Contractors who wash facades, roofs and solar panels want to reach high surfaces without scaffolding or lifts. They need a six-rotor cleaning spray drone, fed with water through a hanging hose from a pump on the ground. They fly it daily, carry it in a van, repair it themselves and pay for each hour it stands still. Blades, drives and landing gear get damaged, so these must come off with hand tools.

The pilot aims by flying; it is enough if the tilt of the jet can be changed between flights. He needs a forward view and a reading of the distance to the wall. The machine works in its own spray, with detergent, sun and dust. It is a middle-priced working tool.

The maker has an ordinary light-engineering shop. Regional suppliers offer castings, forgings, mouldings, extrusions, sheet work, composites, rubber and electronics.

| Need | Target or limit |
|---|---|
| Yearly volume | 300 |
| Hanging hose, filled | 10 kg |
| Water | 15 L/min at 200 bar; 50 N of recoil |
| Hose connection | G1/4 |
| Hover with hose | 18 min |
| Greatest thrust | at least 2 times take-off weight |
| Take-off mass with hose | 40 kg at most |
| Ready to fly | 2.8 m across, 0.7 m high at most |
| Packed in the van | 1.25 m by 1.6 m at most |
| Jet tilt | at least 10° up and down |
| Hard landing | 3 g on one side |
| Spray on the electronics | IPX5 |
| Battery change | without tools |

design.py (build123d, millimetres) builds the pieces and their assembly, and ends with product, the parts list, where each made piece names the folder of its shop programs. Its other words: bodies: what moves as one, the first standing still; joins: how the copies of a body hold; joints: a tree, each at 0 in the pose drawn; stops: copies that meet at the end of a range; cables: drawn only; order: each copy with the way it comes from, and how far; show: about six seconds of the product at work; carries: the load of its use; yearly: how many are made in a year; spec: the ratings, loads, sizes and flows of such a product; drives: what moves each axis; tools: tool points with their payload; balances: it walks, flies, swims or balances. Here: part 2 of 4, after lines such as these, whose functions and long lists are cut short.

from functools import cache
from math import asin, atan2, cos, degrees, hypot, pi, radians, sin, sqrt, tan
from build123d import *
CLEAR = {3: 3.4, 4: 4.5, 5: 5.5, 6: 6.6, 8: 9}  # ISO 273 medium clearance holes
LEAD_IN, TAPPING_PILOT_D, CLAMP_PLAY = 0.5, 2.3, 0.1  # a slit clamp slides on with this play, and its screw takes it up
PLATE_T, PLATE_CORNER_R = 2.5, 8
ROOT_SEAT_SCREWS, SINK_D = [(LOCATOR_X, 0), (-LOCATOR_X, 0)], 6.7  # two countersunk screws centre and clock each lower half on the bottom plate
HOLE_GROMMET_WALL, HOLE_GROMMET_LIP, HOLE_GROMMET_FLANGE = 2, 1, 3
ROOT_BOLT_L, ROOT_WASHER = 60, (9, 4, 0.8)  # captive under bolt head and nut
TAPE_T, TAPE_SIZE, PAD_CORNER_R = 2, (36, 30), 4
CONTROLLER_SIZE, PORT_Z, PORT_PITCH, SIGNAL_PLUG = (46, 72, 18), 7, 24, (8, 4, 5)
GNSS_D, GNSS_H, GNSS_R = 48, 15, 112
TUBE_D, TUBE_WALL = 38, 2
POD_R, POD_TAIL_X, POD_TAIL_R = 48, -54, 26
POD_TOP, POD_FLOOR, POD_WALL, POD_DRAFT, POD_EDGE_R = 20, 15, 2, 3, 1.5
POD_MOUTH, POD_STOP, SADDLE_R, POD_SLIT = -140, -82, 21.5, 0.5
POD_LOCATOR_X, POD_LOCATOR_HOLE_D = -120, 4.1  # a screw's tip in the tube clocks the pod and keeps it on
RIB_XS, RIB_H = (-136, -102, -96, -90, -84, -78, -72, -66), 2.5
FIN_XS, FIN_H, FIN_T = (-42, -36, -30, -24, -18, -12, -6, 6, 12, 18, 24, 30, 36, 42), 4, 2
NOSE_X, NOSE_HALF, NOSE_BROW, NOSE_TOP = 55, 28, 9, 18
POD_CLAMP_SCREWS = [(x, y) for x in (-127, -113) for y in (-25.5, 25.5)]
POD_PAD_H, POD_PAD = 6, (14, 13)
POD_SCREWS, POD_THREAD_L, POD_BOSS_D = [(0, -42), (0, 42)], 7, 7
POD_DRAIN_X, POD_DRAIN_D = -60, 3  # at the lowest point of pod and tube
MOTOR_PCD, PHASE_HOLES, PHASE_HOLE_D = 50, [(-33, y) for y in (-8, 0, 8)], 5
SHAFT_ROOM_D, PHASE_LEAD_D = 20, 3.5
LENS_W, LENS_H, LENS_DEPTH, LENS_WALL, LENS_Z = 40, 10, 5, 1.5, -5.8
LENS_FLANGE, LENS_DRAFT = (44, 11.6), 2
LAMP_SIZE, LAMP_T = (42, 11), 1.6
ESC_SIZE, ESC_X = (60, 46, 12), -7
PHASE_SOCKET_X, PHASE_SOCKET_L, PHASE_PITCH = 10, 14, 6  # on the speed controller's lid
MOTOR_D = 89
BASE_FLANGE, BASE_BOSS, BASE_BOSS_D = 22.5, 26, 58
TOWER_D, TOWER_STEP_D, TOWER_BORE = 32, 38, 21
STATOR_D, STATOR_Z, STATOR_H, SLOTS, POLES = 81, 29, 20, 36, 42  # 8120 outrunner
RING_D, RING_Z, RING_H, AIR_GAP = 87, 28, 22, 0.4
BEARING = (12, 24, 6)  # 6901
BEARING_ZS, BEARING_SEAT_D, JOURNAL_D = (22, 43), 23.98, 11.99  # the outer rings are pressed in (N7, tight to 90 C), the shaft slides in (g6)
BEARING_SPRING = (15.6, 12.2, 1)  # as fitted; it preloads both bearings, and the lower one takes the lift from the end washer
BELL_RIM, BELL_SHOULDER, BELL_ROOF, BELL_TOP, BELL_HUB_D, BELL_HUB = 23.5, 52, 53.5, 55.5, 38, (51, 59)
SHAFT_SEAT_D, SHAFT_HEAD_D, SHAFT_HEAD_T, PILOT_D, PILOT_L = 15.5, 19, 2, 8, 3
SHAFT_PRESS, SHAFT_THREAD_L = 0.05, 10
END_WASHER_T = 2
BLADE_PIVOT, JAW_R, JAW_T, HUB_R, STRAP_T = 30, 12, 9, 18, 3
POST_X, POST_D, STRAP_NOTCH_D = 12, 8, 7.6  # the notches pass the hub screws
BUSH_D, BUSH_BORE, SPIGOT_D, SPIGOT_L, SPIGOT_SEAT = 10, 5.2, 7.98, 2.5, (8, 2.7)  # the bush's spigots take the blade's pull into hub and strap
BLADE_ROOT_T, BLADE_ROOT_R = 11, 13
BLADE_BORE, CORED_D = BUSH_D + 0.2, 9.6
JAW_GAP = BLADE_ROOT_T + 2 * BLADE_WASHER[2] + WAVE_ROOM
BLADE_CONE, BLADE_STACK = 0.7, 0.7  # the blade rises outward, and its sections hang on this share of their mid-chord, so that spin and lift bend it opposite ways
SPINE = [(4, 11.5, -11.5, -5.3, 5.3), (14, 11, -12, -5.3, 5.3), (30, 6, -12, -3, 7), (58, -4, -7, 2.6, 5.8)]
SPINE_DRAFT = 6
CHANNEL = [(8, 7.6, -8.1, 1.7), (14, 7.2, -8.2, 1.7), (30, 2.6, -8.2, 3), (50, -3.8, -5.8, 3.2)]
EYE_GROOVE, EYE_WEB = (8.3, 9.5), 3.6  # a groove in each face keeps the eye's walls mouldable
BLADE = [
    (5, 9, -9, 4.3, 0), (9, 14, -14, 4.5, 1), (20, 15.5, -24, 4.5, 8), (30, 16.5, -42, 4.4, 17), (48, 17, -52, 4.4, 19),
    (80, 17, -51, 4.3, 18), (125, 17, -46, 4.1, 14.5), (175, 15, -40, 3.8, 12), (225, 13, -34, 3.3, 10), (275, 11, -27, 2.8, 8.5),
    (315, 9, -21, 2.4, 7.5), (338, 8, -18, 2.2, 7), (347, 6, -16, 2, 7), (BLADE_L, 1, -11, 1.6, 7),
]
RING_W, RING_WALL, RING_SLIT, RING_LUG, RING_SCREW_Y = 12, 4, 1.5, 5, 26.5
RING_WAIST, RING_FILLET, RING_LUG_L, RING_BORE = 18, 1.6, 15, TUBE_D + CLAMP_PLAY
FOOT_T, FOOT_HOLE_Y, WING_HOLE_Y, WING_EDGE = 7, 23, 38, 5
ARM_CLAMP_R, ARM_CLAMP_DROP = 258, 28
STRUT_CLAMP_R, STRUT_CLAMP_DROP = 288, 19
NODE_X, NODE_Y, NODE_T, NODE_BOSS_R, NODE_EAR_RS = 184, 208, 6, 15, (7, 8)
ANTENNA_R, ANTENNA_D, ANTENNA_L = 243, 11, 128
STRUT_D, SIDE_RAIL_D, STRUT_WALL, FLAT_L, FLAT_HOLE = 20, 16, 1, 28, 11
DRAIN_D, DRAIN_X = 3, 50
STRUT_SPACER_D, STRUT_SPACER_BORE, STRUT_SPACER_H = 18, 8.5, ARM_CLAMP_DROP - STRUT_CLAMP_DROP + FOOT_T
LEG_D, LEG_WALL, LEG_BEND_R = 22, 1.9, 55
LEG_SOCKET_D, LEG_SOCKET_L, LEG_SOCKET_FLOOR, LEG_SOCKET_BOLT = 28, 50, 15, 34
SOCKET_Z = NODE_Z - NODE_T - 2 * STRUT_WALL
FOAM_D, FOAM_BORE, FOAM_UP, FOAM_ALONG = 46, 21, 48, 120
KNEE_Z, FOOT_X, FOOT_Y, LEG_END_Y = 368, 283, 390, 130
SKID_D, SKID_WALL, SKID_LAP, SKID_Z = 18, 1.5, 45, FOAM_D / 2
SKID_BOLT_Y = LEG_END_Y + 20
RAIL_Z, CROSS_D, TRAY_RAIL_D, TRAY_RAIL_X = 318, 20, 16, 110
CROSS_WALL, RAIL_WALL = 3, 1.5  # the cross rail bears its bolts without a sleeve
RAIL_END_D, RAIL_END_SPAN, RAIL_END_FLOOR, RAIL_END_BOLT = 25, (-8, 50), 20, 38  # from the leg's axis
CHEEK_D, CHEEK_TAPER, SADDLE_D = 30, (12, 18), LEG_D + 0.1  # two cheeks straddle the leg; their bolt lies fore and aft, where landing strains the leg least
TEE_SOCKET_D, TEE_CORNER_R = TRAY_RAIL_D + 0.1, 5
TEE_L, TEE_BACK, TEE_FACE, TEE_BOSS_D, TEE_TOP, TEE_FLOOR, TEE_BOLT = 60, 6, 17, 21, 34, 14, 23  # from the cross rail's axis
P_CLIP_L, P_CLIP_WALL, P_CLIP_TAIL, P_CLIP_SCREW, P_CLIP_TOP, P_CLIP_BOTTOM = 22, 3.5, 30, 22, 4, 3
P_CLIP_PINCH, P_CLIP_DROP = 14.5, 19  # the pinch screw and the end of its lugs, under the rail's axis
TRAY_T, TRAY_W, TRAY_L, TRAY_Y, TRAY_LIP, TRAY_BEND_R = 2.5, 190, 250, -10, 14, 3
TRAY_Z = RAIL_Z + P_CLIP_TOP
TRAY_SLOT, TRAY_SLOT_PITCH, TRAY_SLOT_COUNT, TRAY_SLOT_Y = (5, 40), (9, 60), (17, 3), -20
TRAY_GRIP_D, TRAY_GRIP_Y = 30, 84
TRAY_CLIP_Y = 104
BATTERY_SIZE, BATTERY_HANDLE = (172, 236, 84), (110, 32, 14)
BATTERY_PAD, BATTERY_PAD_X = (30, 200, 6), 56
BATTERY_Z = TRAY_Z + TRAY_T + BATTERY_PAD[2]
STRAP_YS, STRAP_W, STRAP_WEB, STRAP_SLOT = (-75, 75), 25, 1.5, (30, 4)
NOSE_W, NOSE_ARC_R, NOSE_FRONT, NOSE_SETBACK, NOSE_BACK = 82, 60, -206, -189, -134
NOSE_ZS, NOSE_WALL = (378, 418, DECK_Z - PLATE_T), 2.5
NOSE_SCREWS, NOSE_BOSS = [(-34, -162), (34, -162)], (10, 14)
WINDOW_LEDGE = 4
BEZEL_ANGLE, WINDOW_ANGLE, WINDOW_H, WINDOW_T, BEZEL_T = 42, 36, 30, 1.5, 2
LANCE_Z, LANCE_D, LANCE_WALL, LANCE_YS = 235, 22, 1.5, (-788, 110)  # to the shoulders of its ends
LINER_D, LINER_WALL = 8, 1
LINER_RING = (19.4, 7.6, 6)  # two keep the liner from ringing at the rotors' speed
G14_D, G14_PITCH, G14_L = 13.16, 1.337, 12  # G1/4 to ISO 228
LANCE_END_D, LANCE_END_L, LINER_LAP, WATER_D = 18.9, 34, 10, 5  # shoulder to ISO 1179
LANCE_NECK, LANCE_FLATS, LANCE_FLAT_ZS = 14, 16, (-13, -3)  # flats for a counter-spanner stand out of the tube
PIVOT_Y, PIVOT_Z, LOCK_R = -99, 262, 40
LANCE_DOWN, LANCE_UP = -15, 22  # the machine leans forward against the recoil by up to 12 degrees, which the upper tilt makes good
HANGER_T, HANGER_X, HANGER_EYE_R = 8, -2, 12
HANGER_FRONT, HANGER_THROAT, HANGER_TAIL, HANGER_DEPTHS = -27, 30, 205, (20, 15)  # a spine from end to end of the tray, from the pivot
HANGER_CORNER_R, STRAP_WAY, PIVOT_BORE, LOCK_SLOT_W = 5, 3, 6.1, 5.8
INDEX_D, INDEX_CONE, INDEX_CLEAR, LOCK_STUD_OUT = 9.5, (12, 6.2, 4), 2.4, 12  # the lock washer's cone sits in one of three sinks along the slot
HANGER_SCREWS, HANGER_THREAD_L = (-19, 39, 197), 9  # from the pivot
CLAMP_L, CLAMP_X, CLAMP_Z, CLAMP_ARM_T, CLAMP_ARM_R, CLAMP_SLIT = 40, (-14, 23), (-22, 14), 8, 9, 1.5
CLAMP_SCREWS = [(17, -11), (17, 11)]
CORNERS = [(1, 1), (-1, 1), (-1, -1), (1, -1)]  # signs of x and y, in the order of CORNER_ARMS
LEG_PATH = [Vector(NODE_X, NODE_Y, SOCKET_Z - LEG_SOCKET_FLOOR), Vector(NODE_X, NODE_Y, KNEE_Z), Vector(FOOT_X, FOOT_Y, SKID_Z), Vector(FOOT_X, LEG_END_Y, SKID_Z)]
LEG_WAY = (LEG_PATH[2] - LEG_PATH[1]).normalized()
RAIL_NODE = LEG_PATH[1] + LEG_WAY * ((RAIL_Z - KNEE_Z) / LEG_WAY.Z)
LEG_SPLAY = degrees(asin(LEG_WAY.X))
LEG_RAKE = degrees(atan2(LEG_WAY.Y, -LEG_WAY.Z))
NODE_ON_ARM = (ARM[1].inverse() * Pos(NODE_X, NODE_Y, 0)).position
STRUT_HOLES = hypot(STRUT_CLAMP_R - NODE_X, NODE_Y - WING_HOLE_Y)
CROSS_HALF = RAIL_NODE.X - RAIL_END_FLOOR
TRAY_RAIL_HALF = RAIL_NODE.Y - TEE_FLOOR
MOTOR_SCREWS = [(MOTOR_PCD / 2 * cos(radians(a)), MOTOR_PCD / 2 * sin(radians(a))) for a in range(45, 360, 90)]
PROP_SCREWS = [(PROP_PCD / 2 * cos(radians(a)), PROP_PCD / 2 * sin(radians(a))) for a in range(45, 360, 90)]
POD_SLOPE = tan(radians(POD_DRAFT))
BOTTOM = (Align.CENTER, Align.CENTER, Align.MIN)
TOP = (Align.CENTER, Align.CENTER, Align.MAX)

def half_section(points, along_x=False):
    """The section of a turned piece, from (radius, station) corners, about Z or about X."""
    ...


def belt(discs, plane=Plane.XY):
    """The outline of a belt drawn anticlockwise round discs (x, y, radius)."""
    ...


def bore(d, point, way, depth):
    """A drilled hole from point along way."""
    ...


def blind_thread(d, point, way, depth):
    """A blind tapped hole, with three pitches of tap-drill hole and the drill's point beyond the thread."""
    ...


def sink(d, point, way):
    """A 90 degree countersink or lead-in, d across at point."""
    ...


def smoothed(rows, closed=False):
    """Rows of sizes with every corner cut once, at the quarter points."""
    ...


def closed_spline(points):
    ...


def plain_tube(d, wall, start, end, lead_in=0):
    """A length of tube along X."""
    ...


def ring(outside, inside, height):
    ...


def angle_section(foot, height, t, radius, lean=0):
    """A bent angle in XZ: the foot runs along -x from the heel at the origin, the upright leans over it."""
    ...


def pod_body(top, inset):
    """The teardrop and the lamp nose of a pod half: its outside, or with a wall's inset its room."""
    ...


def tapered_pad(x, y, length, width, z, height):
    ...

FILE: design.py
def pod_skin(top):
    """The solid outside of a pod half."""
    ribs = [corner for x in RIB_XS for corner in ((SADDLE_R, x - 1.5), (SADDLE_R + RIB_H, x - 0.8), (SADDLE_R + RIB_H, x + 0.8), (SADDLE_R, x + 1.5))]
    saddle = [(0, POD_MOUTH - 4), (SADDLE_R, POD_MOUTH + 0.5), *ribs, (SADDLE_R, -50), (POD_FLOOR - 3, -42), (0, -40)]
    pad_x, pad_y = (POD_CLAMP_SCREWS[0][0] + POD_CLAMP_SCREWS[2][0]) / 2, POD_CLAMP_SCREWS[1][1]
    with BuildPart() as skin:
        revolve(half_section(saddle, along_x=True), Axis.X)
        split(bisect_by=Plane.XY)
        add(pod_body(top, 0))
        add([tapered_pad(pad_x, side * (pad_y - 1.5), *POD_PAD, 0, POD_PAD_H if top else POD_PAD_H + 2) for side in (-1, 1)])
        if not top:
            for x in FIN_XS:
                half = sqrt((POD_R - 2.5) ** 2 - x ** 2) if x > -20 else (POD_R - 2.5) * 1.2 + 0.66 * x
                add(Pos(x, 0) * Rot(0, 0, 90) * tapered_pad(0, 0, 2 * half - FIN_T, FIN_T, POD_FLOOR - 0.5, FIN_H + 0.5))
    return skin.part


def pod_room(top):
    """All that the core forms: tube seat, controller room and the window of the lens."""
    seat = [(0, POD_MOUTH - 5), (TUBE_D / 2 + 1, POD_MOUTH - 5), (TUBE_D / 2 + 1, POD_MOUTH), (TUBE_D / 2, POD_MOUTH + 1), (TUBE_D / 2, POD_STOP), (TUBE_D / 2 - 2, POD_STOP + 1), (TUBE_D / 2 - 2, -56), (13, -46), (0, -44)]
    with BuildPart() as room:
        revolve(half_section(seat, along_x=True), Axis.X)
        add(pod_body(top, POD_WALL))
        add([Pos(x, y) * Rot(0, 0, 90 if y > 0 else -90) * tapered_pad(5, 0, 10, POD_BOSS_D + 2 * POD_TOP * POD_SLOPE, POD_TOP, -POD_TOP - 2) for x, y in POD_SCREWS], mode=Mode.SUBTRACT)
        if not top:
            half, deep = LENS_W / 2 + 0.3, -LENS_Z + LENS_H / 2 + 0.3
            with BuildSketch(Plane.YZ.offset(NOSE_X - 6)):
                Polygon((-half - 0.7, -1), (half + 0.7, -1), (half, deep), (-half, deep), align=None)
            extrude(amount=10)
            with BuildSketch(Plane.XZ):  # the clamp's slit
                Polygon((POD_MOUTH - 5, -1), (POD_STOP + 1, -1), (POD_STOP, POD_SLIT), (POD_MOUTH - 5, POD_SLIT), align=None)
            extrude(amount=35, both=True)
    return room.part


@cache
def pod_casting(top):
    with BuildPart() as casting:
        add(pod_skin(top))
        add(pod_room(top), mode=Mode.SUBTRACT)
    return casting.part


def make_pod_top():
    with BuildPart() as pod:
        add(pod_casting(True))
        with Locations(*POD_CLAMP_SCREWS, *MOTOR_SCREWS):
            Hole(CLEAR[4] / 2)
        with Locations(*PHASE_HOLES):
            Hole(PHASE_HOLE_D / 2)
        Hole(SHAFT_ROOM_D / 2)
        with Locations((POD_LOCATOR_X, 0)):
            Hole(4 / 2)
        add([blind_thread(3, (x, y, 0), (0, 0, 1), POD_THREAD_L) for x, y in POD_SCREWS], mode=Mode.SUBTRACT)
    return pod.part


def make_pod_bottom():
    with BuildPart() as pod:
        add(pod_casting(False))
        with Locations(*POD_CLAMP_SCREWS):
            Hole(4 / 2)
        with Locations(*POD_SCREWS):
            Hole(CLEAR[3] / 2)
        with Locations((POD_DRAIN_X, 0)):
            Hole(POD_DRAIN_D / 2)
    return pod.part


def lens_skin():
    """The lens from its back face at z = 0: a flange and a cap."""
    with BuildPart() as skin:
        with BuildSketch():
            RectangleRounded(*LENS_FLANGE, 2)
        extrude(amount=LENS_WALL, taper=LENS_DRAFT)
        with BuildSketch(Plane.XY.offset(LENS_WALL)):
            RectangleRounded(LENS_W, LENS_H, 2.5)
        extrude(amount=LENS_DEPTH - LENS_WALL, taper=LENS_DRAFT)
    return skin.part


def make_lamp_lens():
    with BuildPart() as lens:
        add(lens_skin())
        with BuildSketch():
            RectangleRounded(LENS_W - 2 * LENS_WALL, LENS_H - 2 * LENS_WALL, 1)
        extrude(amount=LENS_DEPTH - LENS_WALL, taper=LENS_DRAFT, mode=Mode.SUBTRACT)
    return lens.part


def make_lamp_board():
    with BuildPart() as board:
        Box(*LAMP_SIZE, LAMP_T, align=BOTTOM)
    return board.part


# ================================================================ Motors
TOWER_TOP = STATOR_Z + STATOR_H
BASE_OUTSIDE = [(TOWER_D / 2 - LEAD_IN, TOWER_TOP), (TOWER_D / 2, TOWER_TOP - LEAD_IN), (TOWER_D / 2, STATOR_Z), (TOWER_STEP_D / 2, STATOR_Z), (TOWER_STEP_D / 2, BASE_BOSS), (BASE_BOSS_D / 2, BASE_BOSS),
                (BASE_BOSS_D / 2, BASE_FLANGE), (MOTOR_D / 2 - 0.3, BASE_FLANGE), (MOTOR_D / 2, BASE_FLANGE - 0.3), (MOTOR_D / 2, POD_TOP)]
BASE_INSIDE = [(BEARING_SEAT_D / 2 + LEAD_IN, TOWER_TOP), (BEARING_SEAT_D / 2, TOWER_TOP - LEAD_IN), (BEARING_SEAT_D / 2, BEARING_ZS[1]), (TOWER_BORE / 2, BEARING_ZS[1]), (TOWER_BORE / 2, BEARING_ZS[0] + BEARING[2]),
               (BEARING_SEAT_D / 2, BEARING_ZS[0] + BEARING[2]), (BEARING_SEAT_D / 2, POD_TOP + LEAD_IN), (BEARING_SEAT_D / 2 + LEAD_IN, POD_TOP)]
HEAD_Z, SHOULDER_Z = BELL_HUB[1] - SHAFT_HEAD_T, TOWER_TOP + BEARING_SPRING[2]
BELL_OUTSIDE = [(BELL_HUB_D / 2, BELL_HUB[1]), (BELL_HUB_D / 2 + 3, BELL_TOP), (MOTOR_D / 2 - 4, BELL_TOP), (MOTOR_D / 2, BELL_SHOULDER), (MOTOR_D / 2, BELL_RIM)]
BELL_INSIDE = [(RING_D / 2 + 0.2, BELL_RIM), (RING_D / 2 + 0.025, BELL_RIM + 0.6), (RING_D / 2 + 0.025, RING_Z + RING_H), (RING_D / 2 - 1.5, RING_Z + RING_H), (RING_D / 2 - 1.5, BELL_HUB[0])]
BELL_RECESS = [(RING_D / 2 - 3, BELL_HUB[0]), (RING_D / 2 - 3, BELL_ROOF), (BELL_HUB_D / 2, BELL_ROOF), (BELL_HUB_D / 2, BELL_HUB[0])]
BELL_BORE = [(SHAFT_SEAT_D / 2, BELL_HUB[0]), (SHAFT_SEAT_D / 2, HEAD_Z - LEAD_IN), (SHAFT_SEAT_D / 2 + LEAD_IN, HEAD_Z), (SHAFT_HEAD_D / 2 + 0.1, HEAD_Z), (SHAFT_HEAD_D / 2 + 0.1, BELL_HUB[1])]
SHAFT_LOWER = [(JOURNAL_D / 2 - LEAD_IN, BEARING_ZS[0]), (JOURNAL_D / 2, BEARING_ZS[0] + LEAD_IN), (JOURNAL_D / 2, SHOULDER_Z), (SHAFT_SEAT_D / 2 - 0.3, SHOULDER_Z), ((SHAFT_SEAT_D + SHAFT_PRESS) / 2, SHOULDER_Z + 1),
               ((SHAFT_SEAT_D + SHAFT_PRESS) / 2, HEAD_Z), (SHAFT_HEAD_D / 2, HEAD_Z), (SHAFT_HEAD_D / 2, BELL_HUB[1] - 0.1)]
SHAFT_UPPER = [(PILOT_D / 2 - 0.02, BELL_HUB[1] - 0.1), (PILOT_D / 2 - 0.02, BELL_HUB[1] + PILOT_L - LEAD_IN), (PILOT_D / 2 - LEAD_IN, BELL_HUB[1] + PILOT_L)]


def make_motor_base():
    with BuildPart() as base:
        revolve(half_section(BASE_OUTSIDE + BASE_INSIDE[::-1]), Axis.Z)
        with Locations(*MOTOR_SCREWS):
            Hole(4 / 2)
        with Locations(*PHASE_HOLES):
            Hole(PHASE_HOLE_D / 2)
    return base.part


def make_motor_bell():
    with BuildPart() as bell:
        revolve(half_section(BELL_OUTSIDE + BELL_INSIDE + BELL_RECESS + BELL_BORE), Axis.Z)
        with Locations(*PROP_SCREWS):
            Hole(4 / 2)
    return bell.part


def make_motor_shaft():
    with BuildPart() as shaft:
        revolve(half_section([(0, BEARING_ZS[0]), *SHAFT_LOWER, *SHAFT_UPPER, (0, BELL_HUB[1] + PILOT_L)]), Axis.Z)
        add(blind_thread(5, (0, 0, BEARING_ZS[0]), (0, 0, 1), SHAFT_THREAD_L), mode=Mode.SUBTRACT)
    return shaft.part


def make_end_washer():
    return ring(SHAFT_SEAT_D, CLEAR[5], END_WASHER_T)


def make_stator():
    """Bought: a wound lamination stack."""
    yoke, tooth = 26, STATOR_D / 2 - 1.5
    with BuildPart() as stator:
        with BuildSketch(Plane.XY.offset(STATOR_Z)):
            Circle(STATOR_D / 2)
            with PolarLocations(STATOR_D / 2, SLOTS):
                Rectangle(2 * (STATOR_D / 2 - tooth), 1.6, mode=Mode.SUBTRACT)
            Circle(TOWER_D / 2 + 0.025, mode=Mode.SUBTRACT)
        extrude(amount=STATOR_H)
        revolve(half_section([(yoke + 4, STATOR_Z - 2.5), (tooth - 2, STATOR_Z - 2.5), (tooth - 0.5, STATOR_Z), (tooth - 0.5, TOWER_TOP), (tooth - 2, TOWER_TOP + 2.5), (yoke + 4, TOWER_TOP + 2.5), (yoke + 2, TOWER_TOP), (yoke + 2, STATOR_Z)]), Axis.Z)
    return stator.part


def make_magnet_ring():
    """Bought: a steel ring with its magnets."""
    with BuildPart() as magnets:
        with BuildSketch(Plane.XY.offset(RING_Z)):
            Circle(RING_D / 2)
            Circle(STATOR_D / 2 + AIR_GAP, mode=Mode.SUBTRACT)
            with PolarLocations(STATOR_D / 2 + AIR_GAP, POLES):
                Rectangle(3, 1, mode=Mode.SUBTRACT)
        extrude(amount=RING_H)
    return magnets.part


# ================================================================ Propellers
def make_prop_hub():
    with BuildPart() as hub:
        extrude(belt([(-BLADE_PIVOT, 0, JAW_R), (0, 0, HUB_R), (BLADE_PIVOT, 0, JAW_R), (0, 0, HUB_R)]), amount=JAW_T)
        with Locations((-POST_X, 0, JAW_T), (POST_X, 0, JAW_T)):
            Cylinder(POST_D / 2, JAW_GAP, align=BOTTOM)
        Hole(PILOT_D / 2)
        with Locations(*PROP_SCREWS):
            Hole(CLEAR[4] / 2)
        with Locations((-POST_X, 0), (POST_X, 0)):
            Hole(4 / 2)
        with Locations((-BLADE_PIVOT, 0), (BLADE_PIVOT, 0)):
            Hole(5 / 2)
        add([bore(SPIGOT_SEAT[0], (side * BLADE_PIVOT, 0, JAW_T), (0, 0, -1), SPIGOT_SEAT[1]) for side in (-1, 1)], mode=Mode.SUBTRACT)
    return hub.part


def make_prop_strap():
    with BuildPart() as strap:
        with BuildSketch():
            SlotCenterToCenter(2 * BLADE_PIVOT, 2 * JAW_R)
        extrude(amount=STRAP_T)
        with Locations(*PROP_SCREWS):
            Hole(STRAP_NOTCH_D / 2)
        with Locations((-POST_X, 0), (POST_X, 0)):
            Hole(CLEAR[4] / 2)
        with Locations((-BLADE_PIVOT, 0), (BLADE_PIVOT, 0)):
            Hole(SPIGOT_SEAT[0] / 2)
    return strap.part


BUSH_END = [(SPIGOT_D / 2 - 0.3, -SPIGOT_L), (SPIGOT_D / 2, 0.3 - SPIGOT_L), (SPIGOT_D / 2, 0), (BUSH_D / 2, 0)]
BUSH_OUTSIDE = BUSH_END + [(r, JAW_GAP - z) for r, z in reversed(BUSH_END)]


def make_blade_bush():
    with BuildPart() as bush:
        revolve(half_section([(BUSH_BORE / 2, -SPIGOT_L), *BUSH_OUTSIDE, (BUSH_BORE / 2, JAW_GAP + SPIGOT_L)]), Axis.Z)
    return bush.part


BLADE_STATIONS = smoothed(BLADE)


def chord_z(y, span, leading, trailing, thickness, pitch):
    """The height of a station's chord at y."""
    return (y - BLADE_STACK * (leading + trailing) / 2) * tan(radians(pitch)) + (span - BLADE[0][0]) * tan(radians(BLADE_CONE))


def aerofoil(station, hand):
    """A cambered section of the blade; hand 1 turns anticlockwise seen from above."""
    span, leading, trailing, thickness, pitch = station
    points = []
    for k in range(16):
        t = 2 * pi * (k - 4) / 16
        y = (leading + trailing) / 2 + (leading - trailing) / 2 * cos(t)
        camber = 0.3 * thickness * sin(t) ** 2 * min(pitch / 6, 1)
        points.append((span, hand * y, chord_z(y, *station) + camber + thickness / 2 * sin(t) * (0.95 + 0.35 * cos(t))))
    return closed_spline(points)


def spine_section(span, leading, trailing, low, high, hand):
    """A section of the root's wedge, widest inside the blade and drafted both ways from there."""
    before, after = next((a, b) for a, b in zip(BLADE, BLADE[1:]) if span <= b[0])
    station = [p + (q - p) * (span - before[0]) / (after[0] - before[0]) for p, q in zip(before, after)]
    lean, corners = tan(radians(SPINE_DRAFT)), []
    for y, inward, ends in ((leading, -1, (low, high)), (trailing, 1, (high, low))):
        waist = chord_z(y, *station) + min(station[4] / 10, 1)
        corners += [(span, hand * (y + inward * lean * abs(z - waist)), z) for z in (ends[0], waist, ends[1])]
    return Wire.make_polygon(corners)


def channel_core(hand):
    low, sections = -BLADE_ROOT_T, []
    for span, leading, trailing, ceiling in CHANNEL:
        lean = (ceiling - low) * tan(radians(1))
        sections.append(Wire.make_polygon([(span + lean, hand * (leading + lean), low), (span, hand * leading, ceiling), (span, hand * trailing, ceiling), (span + lean, hand * (trailing - lean), low)]))
    return Solid.make_loft(sections, ruled=True)


@cache
def blade_moulding(hand):
    half, (inner, outer) = BLADE_ROOT_T / 2, EYE_GROOVE
    with BuildPart() as blade:
        add(Solid.make_loft([aerofoil(station, hand) for station in BLADE_STATIONS]))
        add(Solid.make_loft([spine_section(*row, hand) for row in SPINE], ruled=True))
        add(channel_core(hand), mode=Mode.SUBTRACT)
        revolve(half_section([(0, -half), (BLADE_ROOT_R - 0.15, -half), (BLADE_ROOT_R, 0), (BLADE_ROOT_R - 0.15, half), (0, half)]), Axis.Z)
        revolve(half_section([(0, -half), (CORED_D / 2 + 0.1, -half), (CORED_D / 2, 0), (CORED_D / 2 + 0.1, half), (0, half)]), Axis.Z, mode=Mode.SUBTRACT)
        for side in (-1, 1):
            revolve(half_section([(inner, side * EYE_WEB / 2), (outer, side * EYE_WEB / 2), (outer + 0.1, side * half), (inner - 0.1, side * half)]), Axis.Z, mode=Mode.SUBTRACT)
    return blade.part


def blade(hand):
    with BuildPart() as drilled:
        add(blade_moulding(hand))
        Hole(BLADE_BORE / 2)
    return drilled.part


def make_blade_ccw():
    return blade(1)


def make_blade_cw():
    return blade(-1)


# ================================================================ Landing gear
def ring_clamp(drop, hole_y):
    """A slit ring with a flat foot, lying in XY with the foot toward -y."""
    outer, lug = TUBE_D / 2 + RING_WALL, RING_SLIT / 2 + RING_LUG
    with BuildPart() as clamp:
        with BuildSketch() as plan:
            Circle(outer)
            with Locations((0, -drop + FOOT_T / 2)):
                RectangleRounded(2 * (hole_y + WING_EDGE), FOOT_T, 1)
            with Locations((RING_SCREW_Y - 3, 0)):
                RectangleRounded(RING_LUG_L, 2 * lug, 1)
            if drop > outer:
                Rectangle(2 * RING_WAIST, drop - 1, align=(Align.CENTER, Align.MAX))
            crooks = [v for v in plan.vertices() if (abs(hypot(v.X, v.Y) - outer) < 0.01 or abs(abs(v.X) - RING_WAIST) < 0.01) and abs(v.Y) > 0.01]
            fillet(crooks, RING_FILLET)
            Circle(RING_BORE / 2, mode=Mode.SUBTRACT)
            Rectangle(2 * outer, RING_SLIT, align=(Align.MIN, Align.CENTER), mode=Mode.SUBTRACT)
        extrude(amount=RING_W)
        add([sink(RING_BORE + 2 * LEAD_IN, (0, 0, z), (0, 0, way)) for z, way in ((0, 1), (RING_W, -1))], mode=Mode.SUBTRACT)
        add([bore(CLEAR[3], (RING_SCREW_Y, 0, RING_W / 2), (0, 1, 0), lug + 1), bore(3, (RING_SCREW_Y, 0, RING_W / 2), (0, -1, 0), lug + 1)], mode=Mode.SUBTRACT)
        add([bore(4, (side * hole_y, -drop, RING_W / 2), (0, 1, 0), FOOT_T + 1) for side in (-1, 1)], mode=Mode.SUBTRACT)
    return clamp.part


def make_arm_clamp():
    return ring_clamp(ARM_CLAMP_DROP, FOOT_HOLE_Y)


def make_strut_clamp():
    return ring_clamp(STRUT_CLAMP_DROP, WING_HOLE_Y)


def make_strut_spacer():
    return ring(STRUT_SPACER_D, STRUT_SPACER_BORE, STRUT_SPACER_H)


NODE_LEG = (NODE_ON_ARM.X - ARM_CLAMP_R, NODE_ON_ARM.Y)


def make_node_plate():
    """About the middle of its arm clamp, x along the arm."""
    with BuildPart() as plate:
        extrude(belt([(*NODE_LEG, NODE_BOSS_R), (0, FOOT_HOLE_Y, NODE_EAR_RS[0]), (ANTENNA_R - ARM_CLAMP_R, 0, NODE_EAR_RS[1])]), amount=NODE_T / 2, both=True)
        with Locations((0, -FOOT_HOLE_Y), (0, FOOT_HOLE_Y)):
            Hole(CLEAR[4] / 2)
        with Locations(NODE_LEG):
            Hole(CLEAR[8] / 2)
        with Locations((ANTENNA_R - ARM_CLAMP_R, 0)):
            Hole(6 / 2)
    return plate.part


def flattened_tube(d, centres, holes):
    """A tube along X whose ends are pressed shut and drilled; the first hole lies at the origin."""
    width, run = pi * (d - STRUT_WALL) / 2 + STRUT_WALL, 1.2 * d
    start, end = -FLAT_HOLE, centres + FLAT_HOLE
    with BuildPart() as tube:
        add(plain_tube(d, STRUT_WALL, start + FLAT_L + run, end - FLAT_L - run))
        for tip, way in ((start, 1), (end, -1)):
            with BuildSketch(Plane.YZ.offset(tip)):
                SlotOverall(width, 2 * STRUT_WALL)
            extrude(amount=way * FLAT_L)
            for inset, mode in ((0, Mode.ADD), (STRUT_WALL, Mode.SUBTRACT)):
                for station, across, high in ((FLAT_L, width, 2 * STRUT_WALL + 0.02 * inset), (FLAT_L + run, d + 0.002, d)):
                    with BuildSketch(Plane.YZ.offset(tip + way * station)):
                        SlotOverall(across - 2 * inset, high - 2 * inset)
                loft(ruled=True, mode=mode)
        for x, size in zip((0, centres), holes):
            with Locations((x, 0)):
                Hole(size / 2)
        add([bore(DRAIN_D, (x, 0, 0), (0, 0, -1), d) for x in (DRAIN_X, centres - DRAIN_X)], mode=Mode.SUBTRACT)
    return tube.part


def make_strut():
    return flattened_tube(STRUT_D, STRUT_HOLES, (CLEAR[8], CLEAR[4]))


def make_side_rail():
    return flattened_tube(SIDE_RAIL_D, 2 * NODE_Y, (CLEAR[8], CLEAR[8]))


LEG_SOCKET_OUTSIDE = [(LEG_SOCKET_D / 2 - 1, -LEG_SOCKET_L), (LEG_SOCKET_D / 2, -LEG_SOCKET_L + 1), (LEG_SOCKET_D / 2, 0)]
LEG_SOCKET_INSIDE = [(LEG_D / 2 + 0.05 + LEAD_IN, -LEG_SOCKET_L), (LEG_D / 2 + 0.05, -LEG_SOCKET_L + LEAD_IN), (LEG_D / 2 + 0.05, -LEG_SOCKET_FLOOR), (4, -LEG_SOCKET_FLOOR), (4, 0)]


def make_leg_socket():
    with BuildPart() as socket:
        revolve(half_section(LEG_SOCKET_OUTSIDE + LEG_SOCKET_INSIDE[::-1]), Axis.Z)
        add(bore(CLEAR[4], (-LEG_SOCKET_D, 0, -LEG_SOCKET_BOLT), (1, 0, 0), 2 * LEG_SOCKET_D), mode=Mode.SUBTRACT)
    return socket.part


def leg_path(hand):
    """Corners of the right rear leg (hand 1) or the right front leg (hand -1)."""
    return [Vector(p.X, hand * p.Y, p.Z) for p in LEG_PATH]


def leg_holes(hand):
    """Middle, direction and size of the bolt holes for socket, cross rail and skid."""
    holes = [(Vector(NODE_X, NODE_Y, SOCKET_Z - LEG_SOCKET_BOLT), Vector(1, 0, 0), CLEAR[4]), (RAIL_NODE, RAIL_BOLT_WAY, CLEAR[4]), (Vector(FOOT_X, SKID_BOLT_Y, SKID_Z), Vector(1, 0, 0), CLEAR[4])]
    return [(Vector(p.X, hand * p.Y, p.Z), Vector(w.X, hand * w.Y, w.Z), d) for p, w, d in holes]


def bent_tube(corners, d, wall):
    """A tube through corners, each bent to the legs' radius."""
    with BuildPart() as tube:
        with BuildLine() as path:
            here = corners[0]
            for before, corner, after in zip(corners, corners[1:], corners[2:]):
                a, b = (corner - before).normalized(), (after - corner).normalized()
                lead = LEG_BEND_R * tan(radians(a.get_angle(b)) / 2)
                Line(here, corner - a * lead)
                TangentArc(corner - a * lead, here := corner + b * lead, tangent=a)
            Line(here, corners[-1])
        with BuildSketch(Plane(origin=corners[0], z_dir=corners[1] - corners[0])):
            Circle(d / 2)
            Circle(d / 2 - wall, mode=Mode.SUBTRACT)
        sweep(path=path.wire())
    return tube.part


def leg(hand):
    with BuildPart() as tube:
        add(bent_tube(leg_path(hand), LEG_D, LEG_WALL))
        add([bore(d, point - way * LEG_D, way, 2 * LEG_D) for point, way, d in leg_holes(hand)], mode=Mode.SUBTRACT)
    return tube.part


def make_leg_a():
    return leg(1)


def make_leg_b():
    return leg(-1)


FOOT_BEND = LEG_WAY.get_angle(Vector(0, -1, 0))
FOOT_LEAD = LEG_BEND_R * tan(radians(FOOT_BEND) / 2)


def make_foot_sleeve():
    """Bought foam tube, as it sits on the bend of a leg: the bend's corner at the origin, the skid along +x."""
    up = Vector(-cos(radians(FOOT_BEND)), sin(radians(FOOT_BEND)))
    return bent_tube([Vector(FOOT_LEAD + FOAM_ALONG, 0), Vector(0, 0), up * (FOOT_LEAD + FOAM_UP)], FOAM_D, (FOAM_D - FOAM_BORE) / 2)


def make_skid():
    with BuildPart() as skid:
        add(plain_tube(SKID_D, SKID_WALL, -LEG_END_Y - SKID_LAP, LEG_END_Y + SKID_LAP, LEAD_IN))
        add([bore(CLEAR[4], (side * SKID_BOLT_Y, -SKID_D, 0), (0, 1, 0), 2 * SKID_D) for side in (-1, 1)], mode=Mode.SUBTRACT)
    return skid.part


TEE_BOLT_XS = [side * (TRAY_RAIL_X + way * TEE_BOLT) for side in (-1, 1) for way in (-1, 1)]
RAIL_BOLT_XS = [side * (RAIL_NODE.X - RAIL_END_BOLT) for side in (-1, 1)]
RAIL_BOLT_WAY = Vector(0, cos(radians(LEG_RAKE)), sin(radians(LEG_RAKE)))


def make_cross_rail():
    with BuildPart() as rail:
        add(plain_tube(CROSS_D, CROSS_WALL, -CROSS_HALF, CROSS_HALF))
        add([bore(CLEAR[4], (x, -CROSS_D, 0), (0, 1, 0), 2 * CROSS_D) for x in TEE_BOLT_XS], mode=Mode.SUBTRACT)
        add([bore(CLEAR[4], Vector(x, 0, 0) - RAIL_BOLT_WAY * CROSS_D, RAIL_BOLT_WAY, 2 * CROSS_D) for x in RAIL_BOLT_XS], mode=Mode.SUBTRACT)
    return rail.part


RAIL_END_OUTSIDE = [(RAIL_END_D / 2 - 1, RAIL_END_SPAN[1]), (RAIL_END_D / 2, RAIL_END_SPAN[1] - 1), (RAIL_END_D / 2, CHEEK_TAPER[1]), (CHEEK_D / 2, CHEEK_TAPER[0]), (CHEEK_D / 2, RAIL_END_SPAN[0])]
RAIL_END_INSIDE = [(CROSS_D / 2 + 0.05 + LEAD_IN, RAIL_END_SPAN[1]), (CROSS_D / 2 + 0.05, RAIL_END_SPAN[1] - LEAD_IN), (CROSS_D / 2 + 0.05, RAIL_END_FLOOR)]
SADDLE_WAY = Vector(cos(radians(LEG_SPLAY)), 0, -sin(radians(LEG_SPLAY)))


def make_rail_end():
    """A socket for the cross rail along +z, forked over the leg that passes through the origin."""
    with BuildPart() as end:
        revolve(half_section([*RAIL_END_OUTSIDE, (0, RAIL_END_SPAN[0]), (0, RAIL_END_FLOOR), *RAIL_END_INSIDE[::-1]]), Axis.Z)
        with BuildSketch(Plane(origin=(0, 0, 0), x_dir=(0, 1, 0), z_dir=SADDLE_WAY)):
            with Locations((0, -LEG_D / 2)):
                SlotCenterToCenter(LEG_D, SADDLE_D, rotation=90)
        extrude(amount=CHEEK_D, both=True, mode=Mode.SUBTRACT)
        add([bore(CLEAR[4], (0, -CHEEK_D, z), (0, 1, 0), 2 * CHEEK_D) for z in (0, RAIL_END_BOLT)], mode=Mode.SUBTRACT)
    return end.part


def make_rail_tee():
    """A saddle on the cross rail, which runs along x through the origin, with a socket along +z."""
    with BuildPart() as tee:
        with BuildSketch(Plane.XY.offset(TEE_BACK)):
            RectangleRounded(TEE_L, TEE_BOSS_D, TEE_CORNER_R)
        extrude(amount=TEE_FACE - TEE_BACK)
        with Locations((0, 0, TEE_FACE)):
            Cylinder(TEE_BOSS_D / 2, TEE_TOP - TEE_FACE, align=BOTTOM)
        Cylinder(CROSS_D / 2, 2 * TEE_L, rotation=(0, 90, 0), mode=Mode.SUBTRACT)
        add([bore(TEE_SOCKET_D, (0, 0, TEE_FLOOR), (0, 0, 1), TEE_TOP), sink(TEE_SOCKET_D + 2 * LEAD_IN, (0, 0, TEE_TOP), (0, 0, -1))], mode=Mode.SUBTRACT)
        with Locations((-TEE_BOLT, 0), (TEE_BOLT, 0)):
            Hole(4 / 2)
    return tee.part


def make_tray_rail():
    return plain_tube(TRAY_RAIL_D, RAIL_WALL, -TRAY_RAIL_HALF, TRAY_RAIL_HALF, LEAD_IN)


def tray_clamp_section():
    """The extruded section in YZ: a ring, the tray's seat toward +y, and lugs below whose slit is sawn."""
    with BuildSketch(Plane.YZ) as section:
        Circle(TRAY_RAIL_D / 2 + P_CLIP_WALL)
        Polygon((0, -P_CLIP_BOTTOM), (P_CLIP_TAIL, -P_CLIP_BOTTOM), (P_CLIP_TAIL, P_CLIP_TOP), (0, P_CLIP_TOP), align=None)
        Rectangle(RING_SLIT + 2 * RING_LUG, P_CLIP_DROP, align=(Align.CENTER, Align.MAX))
        fillet([v for v in section.vertices() if v.X > 0 or v.Y < -1], 1)
        Circle((TRAY_RAIL_D + CLAMP_PLAY) / 2, mode=Mode.SUBTRACT)
    return section.sketch

def make_tray_clamp():
    with BuildPart() as clamp:
        extrude(tray_clamp_section(), amount=P_CLIP_L / 2, both=True)
        Box(P_CLIP_L, RING_SLIT, P_CLIP_DROP, align=TOP, mode=Mode.SUBTRACT)
        add([bore(d, (0, 0, -P_CLIP_PINCH), (0, way, 0), RING_SLIT / 2 + RING_LUG) for d, way in ((CLEAR[3], -1), (3, 1))], mode=Mode.SUBTRACT)
        with Locations((0, P_CLIP_SCREW)):
            Hole(4 / 2)
    return clamp.part


TRAY_SCREWS = [(sx * (TRAY_RAIL_X - P_CLIP_SCREW), sy * TRAY_CLIP_Y) for sx, sy in CORNERS] + [(HANGER_X - HANGER_T / 2, PIVOT_Y - TRAY_Y + y) for y in HANGER_SCREWS]


def tray_cutouts():
    """Rows of slots, a finger hole, and the slots of the straps."""
    with BuildSketch() as cutouts:
        with Locations((0, TRAY_SLOT_Y)), GridLocations(*TRAY_SLOT_PITCH, *TRAY_SLOT_COUNT):
            SlotOverall(TRAY_SLOT[1], TRAY_SLOT[0], rotation=90)
        with Locations((0, TRAY_GRIP_Y)):
            Circle(TRAY_GRIP_D / 2)
        with Locations(*[(side * (BATTERY_SIZE[0] + STRAP_WEB) / 2, y) for side in (-1, 1) for y in STRAP_YS]):
            SlotOverall(*STRAP_SLOT, rotation=90)
        with Locations(*TRAY_SCREWS):
            Circle(CLEAR[4] / 2)
    return cutouts.sketch


def make_tray():
    with BuildPart() as tray:
        for way in (-90, 90):
            extrude(Rot(0, 0, way) * Pos(TRAY_L / 2, 0, 0) * angle_section(TRAY_L / 2, TRAY_LIP, TRAY_T, TRAY_BEND_R), amount=TRAY_W / 2, both=True)
        extrude(tray_cutouts(), amount=TRAY_T, mode=Mode.SUBTRACT)
    return tray.part


def make_battery_pad():
    with BuildPart() as pad:
        with BuildSketch():
            RectangleRounded(*BATTERY_PAD[:2], PAD_CORNER_R)
        extrude(amount=BATTERY_PAD[2])
    return pad.part


# ================================================================ Nose housing
NOSE_CENTRE_Y = NOSE_FRONT + NOSE_ARC_R
WINDOW_Z = (NOSE_ZS[0] + NOSE_ZS[1]) / 2


def nose_outline(front, inset, z):
    with BuildSketch(Plane.XY.offset(z)) as plan:
        with Locations((0, NOSE_CENTRE_Y)):
            Circle(NOSE_ARC_R - inset)
        with Locations((0, NOSE_BACK - inset)):
            Rectangle(NOSE_W - 2 * inset, NOSE_BACK - front - 2 * inset, align=(Align.CENTER, Align.MAX), mode=Mode.INTERSECT)
    return plan.sketch


def nose_band(radius, thickness, angle, height):
    """A band on the round front, about the centre of its arc, reaching angle to each side of -y."""
    with BuildPart() as band:
        with BuildSketch(Plane.XZ.rotated((0, 0, -90 - angle))):
            with Locations((radius, 0)):
                Rectangle(thickness, height, align=(Align.MIN, Align.CENTER))
        revolve(axis=Axis.Z, revolution_arc=2 * angle)
    return band.part


def make_nose_housing():
    floor, step, top = NOSE_ZS
    with BuildPart() as housing:
        extrude(nose_outline(NOSE_FRONT - 1, 0, floor), amount=step - floor)
        extrude(nose_outline(NOSE_SETBACK, 0, step), amount=top - step)
        extrude(nose_outline(NOSE_FRONT - 1, NOSE_WALL, floor + NOSE_WALL), amount=step - floor - 2 * NOSE_WALL, mode=Mode.SUBTRACT)
        extrude(nose_outline(NOSE_SETBACK, NOSE_WALL, step - NOSE_WALL), amount=top - step + NOSE_WALL, mode=Mode.SUBTRACT)
        add(Pos(0, NOSE_CENTRE_Y, WINDOW_Z) * nose_band(NOSE_ARC_R - 5, 10, WINDOW_ANGLE - degrees(WINDOW_LEDGE / NOSE_ARC_R), WINDOW_H - 2 * WINDOW_LEDGE), mode=Mode.SUBTRACT)
        with Locations(*[(x, y, top) for x, y in NOSE_SCREWS]):
            Cylinder(NOSE_BOSS[0] / 2, NOSE_BOSS[1], align=TOP)
            Hole(TAPPING_PILOT_D / 2)
        add([bore(TAPPING_PILOT_D, (x, y, floor), (0, 0, 1), NOSE_WALL) for x, y in NOSE_SCREWS], mode=Mode.SUBTRACT)  # drains
    return housing.part


def make_nose_bezel():
    with BuildPart() as bezel:
        add(nose_band(NOSE_ARC_R, BEZEL_T, BEZEL_ANGLE, NOSE_ZS[1] - NOSE_ZS[0]))
        add(nose_band(NOSE_ARC_R - 1, BEZEL_T + 2, WINDOW_ANGLE + 0.4, WINDOW_H + 0.8), mode=Mode.SUBTRACT)
    return bezel.part


def make_nose_window():
    return nose_band(NOSE_ARC_R, WINDOW_T, WINDOW_ANGLE, WINDOW_H)


# ================================================================ Lance
HANGER_DROP = TRAY_Z - PIVOT_Z
INDEX_AT = [(LOCK_R * sin(radians(a)), LOCK_R * cos(radians(a))) for a in (LANCE_DOWN, 0, LANCE_UP)]


def hanger_web():
    """The outline of the hanger about the pivot, u along the lance and v up, with a way for each battery strap."""
    r, shoulder, lash = HANGER_CORNER_R, HANGER_DROP - HANGER_DEPTHS[0], degrees((LOCK_SLOT_W - 5) / 2 / LOCK_R)
    with BuildSketch() as web:
        add(belt([(0, 0, HANGER_EYE_R), (HANGER_THROAT - r, shoulder + r, r), (HANGER_FRONT + r, shoulder, r)]))
        Polygon((HANGER_FRONT, HANGER_DROP), (HANGER_FRONT, shoulder), (HANGER_THROAT + r, shoulder), (HANGER_TAIL, HANGER_DROP - HANGER_DEPTHS[1]), (HANGER_TAIL, HANGER_DROP), align=None)
        fillet(web.vertices().sort_by_distance((HANGER_THROAT - 2, shoulder, 0))[0], r)
        with Locations(*[(TRAY_Y + y - PIVOT_Y, HANGER_DROP) for y in STRAP_YS]):
            RectangleRounded(STRAP_SLOT[0], 2 * STRAP_WAY, STRAP_WAY / 2, mode=Mode.SUBTRACT)
        Circle(PIVOT_BORE / 2, mode=Mode.SUBTRACT)
        SlotArc(Edge.make_circle(LOCK_R, start_angle=90 - LANCE_UP + lash, end_angle=90 - LANCE_DOWN - lash), LOCK_SLOT_W, mode=Mode.SUBTRACT)
    return web.sketch


def make_hanger():
    """About the pivot."""
    with BuildPart() as hanger:
        extrude(Plane.YZ.offset(HANGER_X - HANGER_T) * hanger_web(), amount=HANGER_T, dir=(1, 0, 0))
        add([blind_thread(4, (HANGER_X - HANGER_T / 2, y, HANGER_DROP), (0, 0, -1), HANGER_THREAD_L) for y in HANGER_SCREWS], mode=Mode.SUBTRACT)
        add([sink(INDEX_D, (HANGER_X - HANGER_T, y, z), (1, 0, 0)) for y, z in INDEX_AT], mode=Mode.SUBTRACT)
    return hanger.part


LOCK_WASHER_OUTSIDE = [(INDEX_CONE[1] / 2, 0), (INDEX_CONE[0] / 2, (INDEX_CONE[0] - INDEX_CONE[1]) / 2), (INDEX_CONE[0] / 2, INDEX_CONE[2])]


def make_lock_washer():
    with BuildPart() as washer:
        revolve(half_section([(BUSH_BORE / 2, 0), *LOCK_WASHER_OUTSIDE, (BUSH_BORE / 2, INDEX_CONE[2])]), Axis.Z)
    return washer.part


PIVOT_UP, LANCE_SEAT_D = PIVOT_Z - LANCE_Z, LANCE_D + CLAMP_PLAY


def make_lance_clamp():
    """About the lance's axis, which runs along y."""
    with BuildPart() as clamp:
        with BuildSketch(Plane.YZ.offset(CLAMP_X[0])):
            with Locations((0, sum(CLAMP_Z) / 2)):
                Rectangle(CLAMP_L, CLAMP_Z[1] - CLAMP_Z[0])
        extrude(amount=CLAMP_X[1] - CLAMP_X[0])
        with BuildSketch(Plane.YZ.offset(HANGER_X)):
            add(belt([(3 - CLAMP_L / 2, CLAMP_Z[1], 3), (CLAMP_L / 2 - 3, CLAMP_Z[1], 3), (0, PIVOT_UP + LOCK_R, CLAMP_ARM_R)]))
        extrude(amount=CLAMP_ARM_T)
        add(bore(LANCE_SEAT_D, (0, -CLAMP_L, 0), (0, 1, 0), 2 * CLAMP_L), mode=Mode.SUBTRACT)
        add(sink(LANCE_SEAT_D + 2 * LEAD_IN, (0, -CLAMP_L / 2, 0), (0, 1, 0)), mode=Mode.SUBTRACT)
        Box(2 * CLAMP_X[1], CLAMP_L, CLAMP_SLIT, align=(Align.MIN, Align.CENTER, Align.CENTER), mode=Mode.SUBTRACT)
        add([bore(d, (HANGER_X, 0, z), (1, 0, 0), CLAMP_ARM_T) for d, z in ((PIVOT_BORE, PIVOT_UP), (5, PIVOT_UP + LOCK_R))], mode=Mode.SUBTRACT)
        add([bore(d, (x, y, 0), (0, 0, way), 25) for x, y in CLAMP_SCREWS for d, way in ((4, 1), (CLEAR[4], -1))], mode=Mode.SUBTRACT)
        add(bore(6, (0, 0, 0), (0, 0, -1), -CLAMP_Z[0]), mode=Mode.SUBTRACT)
    return clamp.part


LANCE_TUBE = (LANCE_YS[0] + LANCE_NECK, LANCE_YS[1] - LANCE_NECK)


def make_lance_tube():
    return plain_tube(LANCE_D, LANCE_WALL, *LANCE_TUBE)


LINER_YS = (LANCE_YS[0] + LANCE_END_L - LINER_LAP, LANCE_YS[1] - LANCE_END_L + LINER_LAP)


def make_liner():
    return plain_tube(LINER_D, LINER_WALL, *LINER_YS)


def make_liner_ring():
    return ring(*LINER_RING)


LANCE_END_OUTSIDE = [(G14_D / 2 - 1, G14_L), (G14_D / 2, G14_L - 1), (G14_D / 2, 2.5), (G14_D / 2 - 1, 2.5), (G14_D / 2 - 1, 0), (LANCE_END_D / 2, 0), (LANCE_END_D / 2, -LANCE_END_L + 3), (LINER_D / 2 + 1.5, -LANCE_END_L)]
LANCE_END_INSIDE = [(WATER_D / 2, G14_L), (WATER_D / 2, LINER_LAP - LANCE_END_L), (LINER_D / 2 + 0.05, LINER_LAP - LANCE_END_L), (LINER_D / 2 + 0.05, -LANCE_END_L)]


def make_lance_end():
    with BuildPart() as end:
        revolve(half_section(LANCE_END_OUTSIDE + LANCE_END_INSIDE[::-1]), Axis.Z)
        with Locations(*[(side * (LANCE_FLATS + LANCE_END_D) / 2, 0, LANCE_FLAT_ZS[0]) for side in (-1, 1)]):
            Box(LANCE_END_D, LANCE_END_D, LANCE_FLAT_ZS[1] - LANCE_FLAT_ZS[0], align=BOTTOM, mode=Mode.SUBTRACT)
    return end.part


# ================================================================ Bought parts
def screw(standard, d, length):
    """ISO 4762 cap screw, ISO 7380 button screw or pan-head tapping screw, bearing on z = 0; ISO 10642 countersunk screw, flush with it."""
    head, key = {2.9: (5.5, 2), 3: (5.5, 2.5), 4: (7, 3), 5: (8.5, 4), 6: (10, 5), 8: (13, 6)}[d]
    crown = [(head / 2, 0), (head / 2, 0.9 * d), (0.45 * head, d), (0, d)]
    if standard == "ISO7380":
        crown, key = [(0.95 * d, 0), (0.95 * d, 0.08 * d), (0.85 * d, 0.22 * d), (0.39 * d, 0.55 * d), (0, 0.55 * d)], 0.62 * d
    if standard == "TAPPING":
        crown = [(head / 2, 0), (head / 2, 1.4), (1.8, 2.4), (0, 2.4)]
    neck, socket = 0, 0.55 * crown[-1][1]
    if standard == "ISO10642":
        crown, key, neck, socket = [(SINK_D / 2, 0), (0, 0)], 2, (d - SINK_D) / 2, 1.1
    with BuildPart() as bolt:
        revolve(half_section([(0, -length), (0.39 * d, -length), (d / 2, 0.12 * d - length), (d / 2, neck), *crown]), Axis.Z)
        with BuildSketch(Plane.XY.offset(crown[-1][1])):
            RegularPolygon(key / 2, 6, major_radius=False)
        extrude(amount=-socket, mode=Mode.SUBTRACT)
    return bolt.part


def lock_nut(d):
    """ISO 10511."""
    flats, body, height = {4: (7, 3.2, 5), 5: (8, 4.7, 6.2), 6: (10, 5.2, 7)}[d]
    with BuildPart() as nut:
        with BuildSketch():
            RegularPolygon(flats / 2, 6, major_radius=False)
        extrude(amount=body)
        with Locations((0, 0, body)):
            Cone(0.47 * flats, 0.4 * flats, height - body, align=BOTTOM)
        Hole(d / 2)
    return nut.part


def make_root_bolt():
    """A cap screw with a captive washer, which bears on z = 0."""
    with BuildPart() as bolt:
        Cylinder(ROOT_WASHER[0] / 2, ROOT_WASHER[2], align=BOTTOM)
        add(Pos(0, 0, ROOT_WASHER[2]) * screw("ISO4762", 4, ROOT_BOLT_L))
    return bolt.part


def make_root_nut():
    """A lock nut with a flange."""
    with BuildPart() as nut:
        add([ring(*ROOT_WASHER), Pos(0, 0, ROOT_WASHER[2]) * lock_nut(4)])
    return nut.part


def make_wing_nut():
    """M5, with a nylon insert, to the sizes of DIN 315."""
    with BuildPart() as nut:
        with BuildSketch(Plane.XZ):
            Polygon((-3, 2.3), (3, 2.3), (9.5, 6), (12.5, 11.5), (8.5, 13), (4, 6.5), (-4, 6.5), (-8.5, 13), (-12.5, 11.5), (-9.5, 6), align=None)
        extrude(amount=1, both=True)
        Cone(5, 4, 6.5, align=BOTTOM)
        Hole(5 / 2)
    return nut.part


def spacer(length, stud=0):
    """An M3 hexagon spacer, tapped through or with a stud below."""
    with BuildPart() as post:
        with BuildSketch():
            RegularPolygon(5.5 / 2, 6, major_radius=False)
        extrude(amount=length)
        add(bore(3, (0, 0, length), (0, 0, -1), 8 if stud else length), mode=Mode.SUBTRACT)
        if stud:
            Cylinder(3 / 2, stud, align=TOP)
    return post.part


def case(size, radius=3):
    """The case of a bought electronic unit, standing on z = 0."""
    with BuildPart() as unit:
        with BuildSketch():
            RectangleRounded(size[0], size[1], radius)
        extrude(amount=size[2])
        fillet(unit.edges().group_by(Axis.Z)[-1], radius / 3)
    return unit.part


# The controller's ports face along their x: one for each arm, then two at the tail and two at the nose
PORTS = ([Pos(side * CONTROLLER_SIZE[0] / 2, row * PORT_PITCH, PORT_Z) * Rot(0, 0, 90 - 90 * side) for side, row in ((1, 0), (1, 1), (-1, 1), (-1, 0), (-1, -1), (1, -1))]
         + [Pos(side * SIGNAL_PLUG[0], end * CONTROLLER_SIZE[1] / 2, PORT_Z) * Rot(0, 0, 90 * end) for end in (1, -1) for side in (-1, 1)])


def make_flight_controller():
    with BuildPart() as unit:
        add(case(CONTROLLER_SIZE))
        with Locations(*PORTS):
            Box(2 * SIGNAL_PLUG[2], *SIGNAL_PLUG[:2], mode=Mode.SUBTRACT)
    return unit.part


def make_signal_plug():
    """About the mouth of its port."""
    with BuildPart() as body:
        with Locations((-SIGNAL_PLUG[2], 0, 0)):
            Box(SIGNAL_PLUG[2] + 3, SIGNAL_PLUG[0], SIGNAL_PLUG[1] + PLUG_GRIP, align=(Align.MIN, Align.CENTER, Align.CENTER))
    return body.part


def hole_grommet(d, lead_d, leads):
    """A closed grommet for a hole in a hub plate whose lower face is z = 0; its membrane grips each lead."""
    r, wall = d / 2, HOLE_GROMMET_WALL
    with BuildPart() as grommet:
        revolve(half_section([(r - wall, -wall), (r, -wall), (r + HOLE_GROMMET_LIP, 0), (r, 0), (r, PLATE_T), (r + HOLE_GROMMET_FLANGE, PLATE_T), (r + HOLE_GROMMET_FLANGE, PLATE_T + wall),
                              (0, PLATE_T + wall), (0, PLATE_T), (r - wall, PLATE_T)]), Axis.Z)
        with Locations(*leads):
            Hole(lead_d / 2)
    return grommet.part


def flanged_bush(d, inside, length, flange, mouth=0.3):
    """A plastic bush whose flange lies on z = 0, with a lead-in at each end."""
    with BuildPart() as bush:
        revolve(half_section([(inside / 2 + mouth, -length), (d / 2 - 0.3, -length), (d / 2, 0.6 - length), (d / 2, 0), (flange[0] / 2, 0), (flange[0] / 2, flange[1]),
                              (inside / 2 + mouth, flange[1]), (inside / 2, flange[1] - mouth), (inside / 2, mouth - length)]), Axis.Z)
    return bush.part


def make_gnss():
    with BuildPart() as unit:
        Cylinder(GNSS_D / 2, GNSS_H, align=BOTTOM)
        fillet(unit.edges().sort_by(Axis.Z)[-1], 6)
    return unit.part


XT60, XT30, QS12 = (16, 8.5, 16), (10.5, 5.5, 12), (34, 17, 34)  # width, height and the plug's length
MR60, ARM_HYBRID, LAMP_PLUG = (20, 8.5, 14), (18, 8.5, 14), (10, 5, 6)  # on the speed controller
PLUG_LAP, PLUG_GRIP = 7, 0.04


def board_socket(size, length):
    """A socket lying on a board, its mouth toward +x."""
    width, height, _ = size
    with BuildPart() as socket:
        Box(length, width, height, align=(Align.MIN, Align.CENTER, Align.MIN))
        with Locations((length, 0, height / 2)):
            Box(PLUG_LAP, width - 2, height - 2, align=(Align.MAX, Align.CENTER, Align.CENTER), mode=Mode.SUBTRACT)
    return socket.part


def plug(size):
    """A two-pole plug about the middle of its face, its nose toward -x."""
    width, height, length = size
    with BuildPart() as body:
        Box(length, width, height, align=(Align.MIN, Align.CENTER, Align.CENTER))
        chamfer(body.edges().filter_by(Axis.X).group_by(Axis.Y)[0], height / 4)
        Box(PLUG_LAP, width - 2, height - 2 + PLUG_GRIP, align=(Align.MAX, Align.CENTER, Align.CENTER))
    return body.part


PHASE_SOCKET = Pos(PHASE_SOCKET_X - ESC_X, -ESC_SIZE[1] / 2, ESC_SIZE[2]) * Rot(0, 0, 90)
ESC_PORTS = [PHASE_SOCKET * Pos(PHASE_SOCKET_L, 0, MR60[1] / 2), Pos(-ESC_SIZE[0] / 2, 0, ESC_SIZE[2] / 2) * Rot(0, 0, 180), Pos(ESC_SIZE[0] / 2, 0, ESC_SIZE[2] / 2)]  # motor, arm's leads, lamp


def plug_room(size):
    return Pos(-PLUG_LAP, 1 - size[0] / 2, 1 - size[1] / 2) * Solid.make_box(PLUG_LAP, size[0] - 2, size[1] - 2)


def make_speed_controller():
    with BuildPart() as unit:
        add([case(ESC_SIZE), PHASE_SOCKET * board_socket(MR60, PHASE_SOCKET_L)])
        add([port * plug_room(size) for port, size in zip(ESC_PORTS[1:], (ARM_HYBRID, LAMP_PLUG))], mode=Mode.SUBTRACT)
    return unit.part


BATTERY_PORT = Pos(BATTERY_SIZE[0] / 2, -TRAY_Y, 62)


def make_battery():
    """Its handle is at the tail, where it is drawn out."""
    width, reach, height = BATTERY_HANDLE
    with BuildPart() as pack:
        Box(*BATTERY_SIZE, align=BOTTOM)
        fillet(pack.edges().filter_by(Axis.Z), 8)
        with BuildSketch(Plane.XY.offset(BATTERY_SIZE[2] - 2 * height)):
            with Locations((0, BATTERY_SIZE[1] / 2)):
                RectangleRounded(width, 2 * reach, 14)
                RectangleRounded(width - 16, 2 * reach - 16, 6, mode=Mode.SUBTRACT)
        extrude(amount=height)
        add(BATTERY_PORT * plug_room(QS12), mode=Mode.SUBTRACT)
    return pack.part


def make_battery_strap():
    """Round the battery and under the tray."""
    height = BATTERY_Z + BATTERY_SIZE[2] - TRAY_Z
    with BuildPart() as strap:
        with BuildSketch(Plane.XZ):
            with Locations((0, height / 2)):
                RectangleRounded(BATTERY_SIZE[0] + 2 * STRAP_WEB, height + 2 * STRAP_WEB, STRAP_WEB)
                Rectangle(BATTERY_SIZE[0], height, mode=Mode.SUBTRACT)
        extrude(amount=STRAP_W / 2, both=True)
    return strap.part


COAX_PLUG = (3, 5)  # MMCX: its nose, and its right-angled body


def make_antenna_plug():
    with BuildPart() as body:
        Box(COAX_PLUG[1], COAX_PLUG[1], COAX_PLUG[1], align=BOTTOM)
        Cylinder((COAX_PLUG[0] + PLUG_GRIP) / 2, 4, align=TOP)
    return body.part


def make_antenna():
    r = ANTENNA_D / 2
    with BuildPart() as rod:
        revolve(half_section([(0, 1), (COAX_PLUG[0] / 2, 1), (COAX_PLUG[0] / 2, NODE_T), (3, NODE_T), (3, 0), (r + 1, 0), (r + 1, -24), (r, -26), (r, 6 - ANTENNA_L), (r - 1, 2 - ANTENNA_L), (r - 3, -ANTENNA_L), (0, -ANTENNA_L)]), Axis.Z)
    return rod.part


CAMERA_SIZE, RADAR_SIZE = (44, 24, 24), (52, 12, 38)


def make_camera():
    with BuildPart() as unit:
        add(case(CAMERA_SIZE))
        add([bore(d, (x, 0, 17), (0, -1, 0), CAMERA_SIZE[1] / 2 + 4) for x, d in ((0, 13), (-14, 8), (14, 8))])
    return unit.part


BORE_D, PORT_DEPTH = LINER_D - 2 * LINER_WALL, 13  # the ports are G1/4 to ISO 1179-1, with 12 of full thread
COUPLER_L, NOZZLE_L, NOZZLE_D, ORIFICE_D = 44, 20, 38, 1.3
BALL_LOCK = [(5.9, -9), (5.1, -8), (5.1, -6), (5.9, -5)]  # the locking balls in the plug's groove
INLET_L, INLET_DROP, INLET_ELBOW = 40, 44, 29
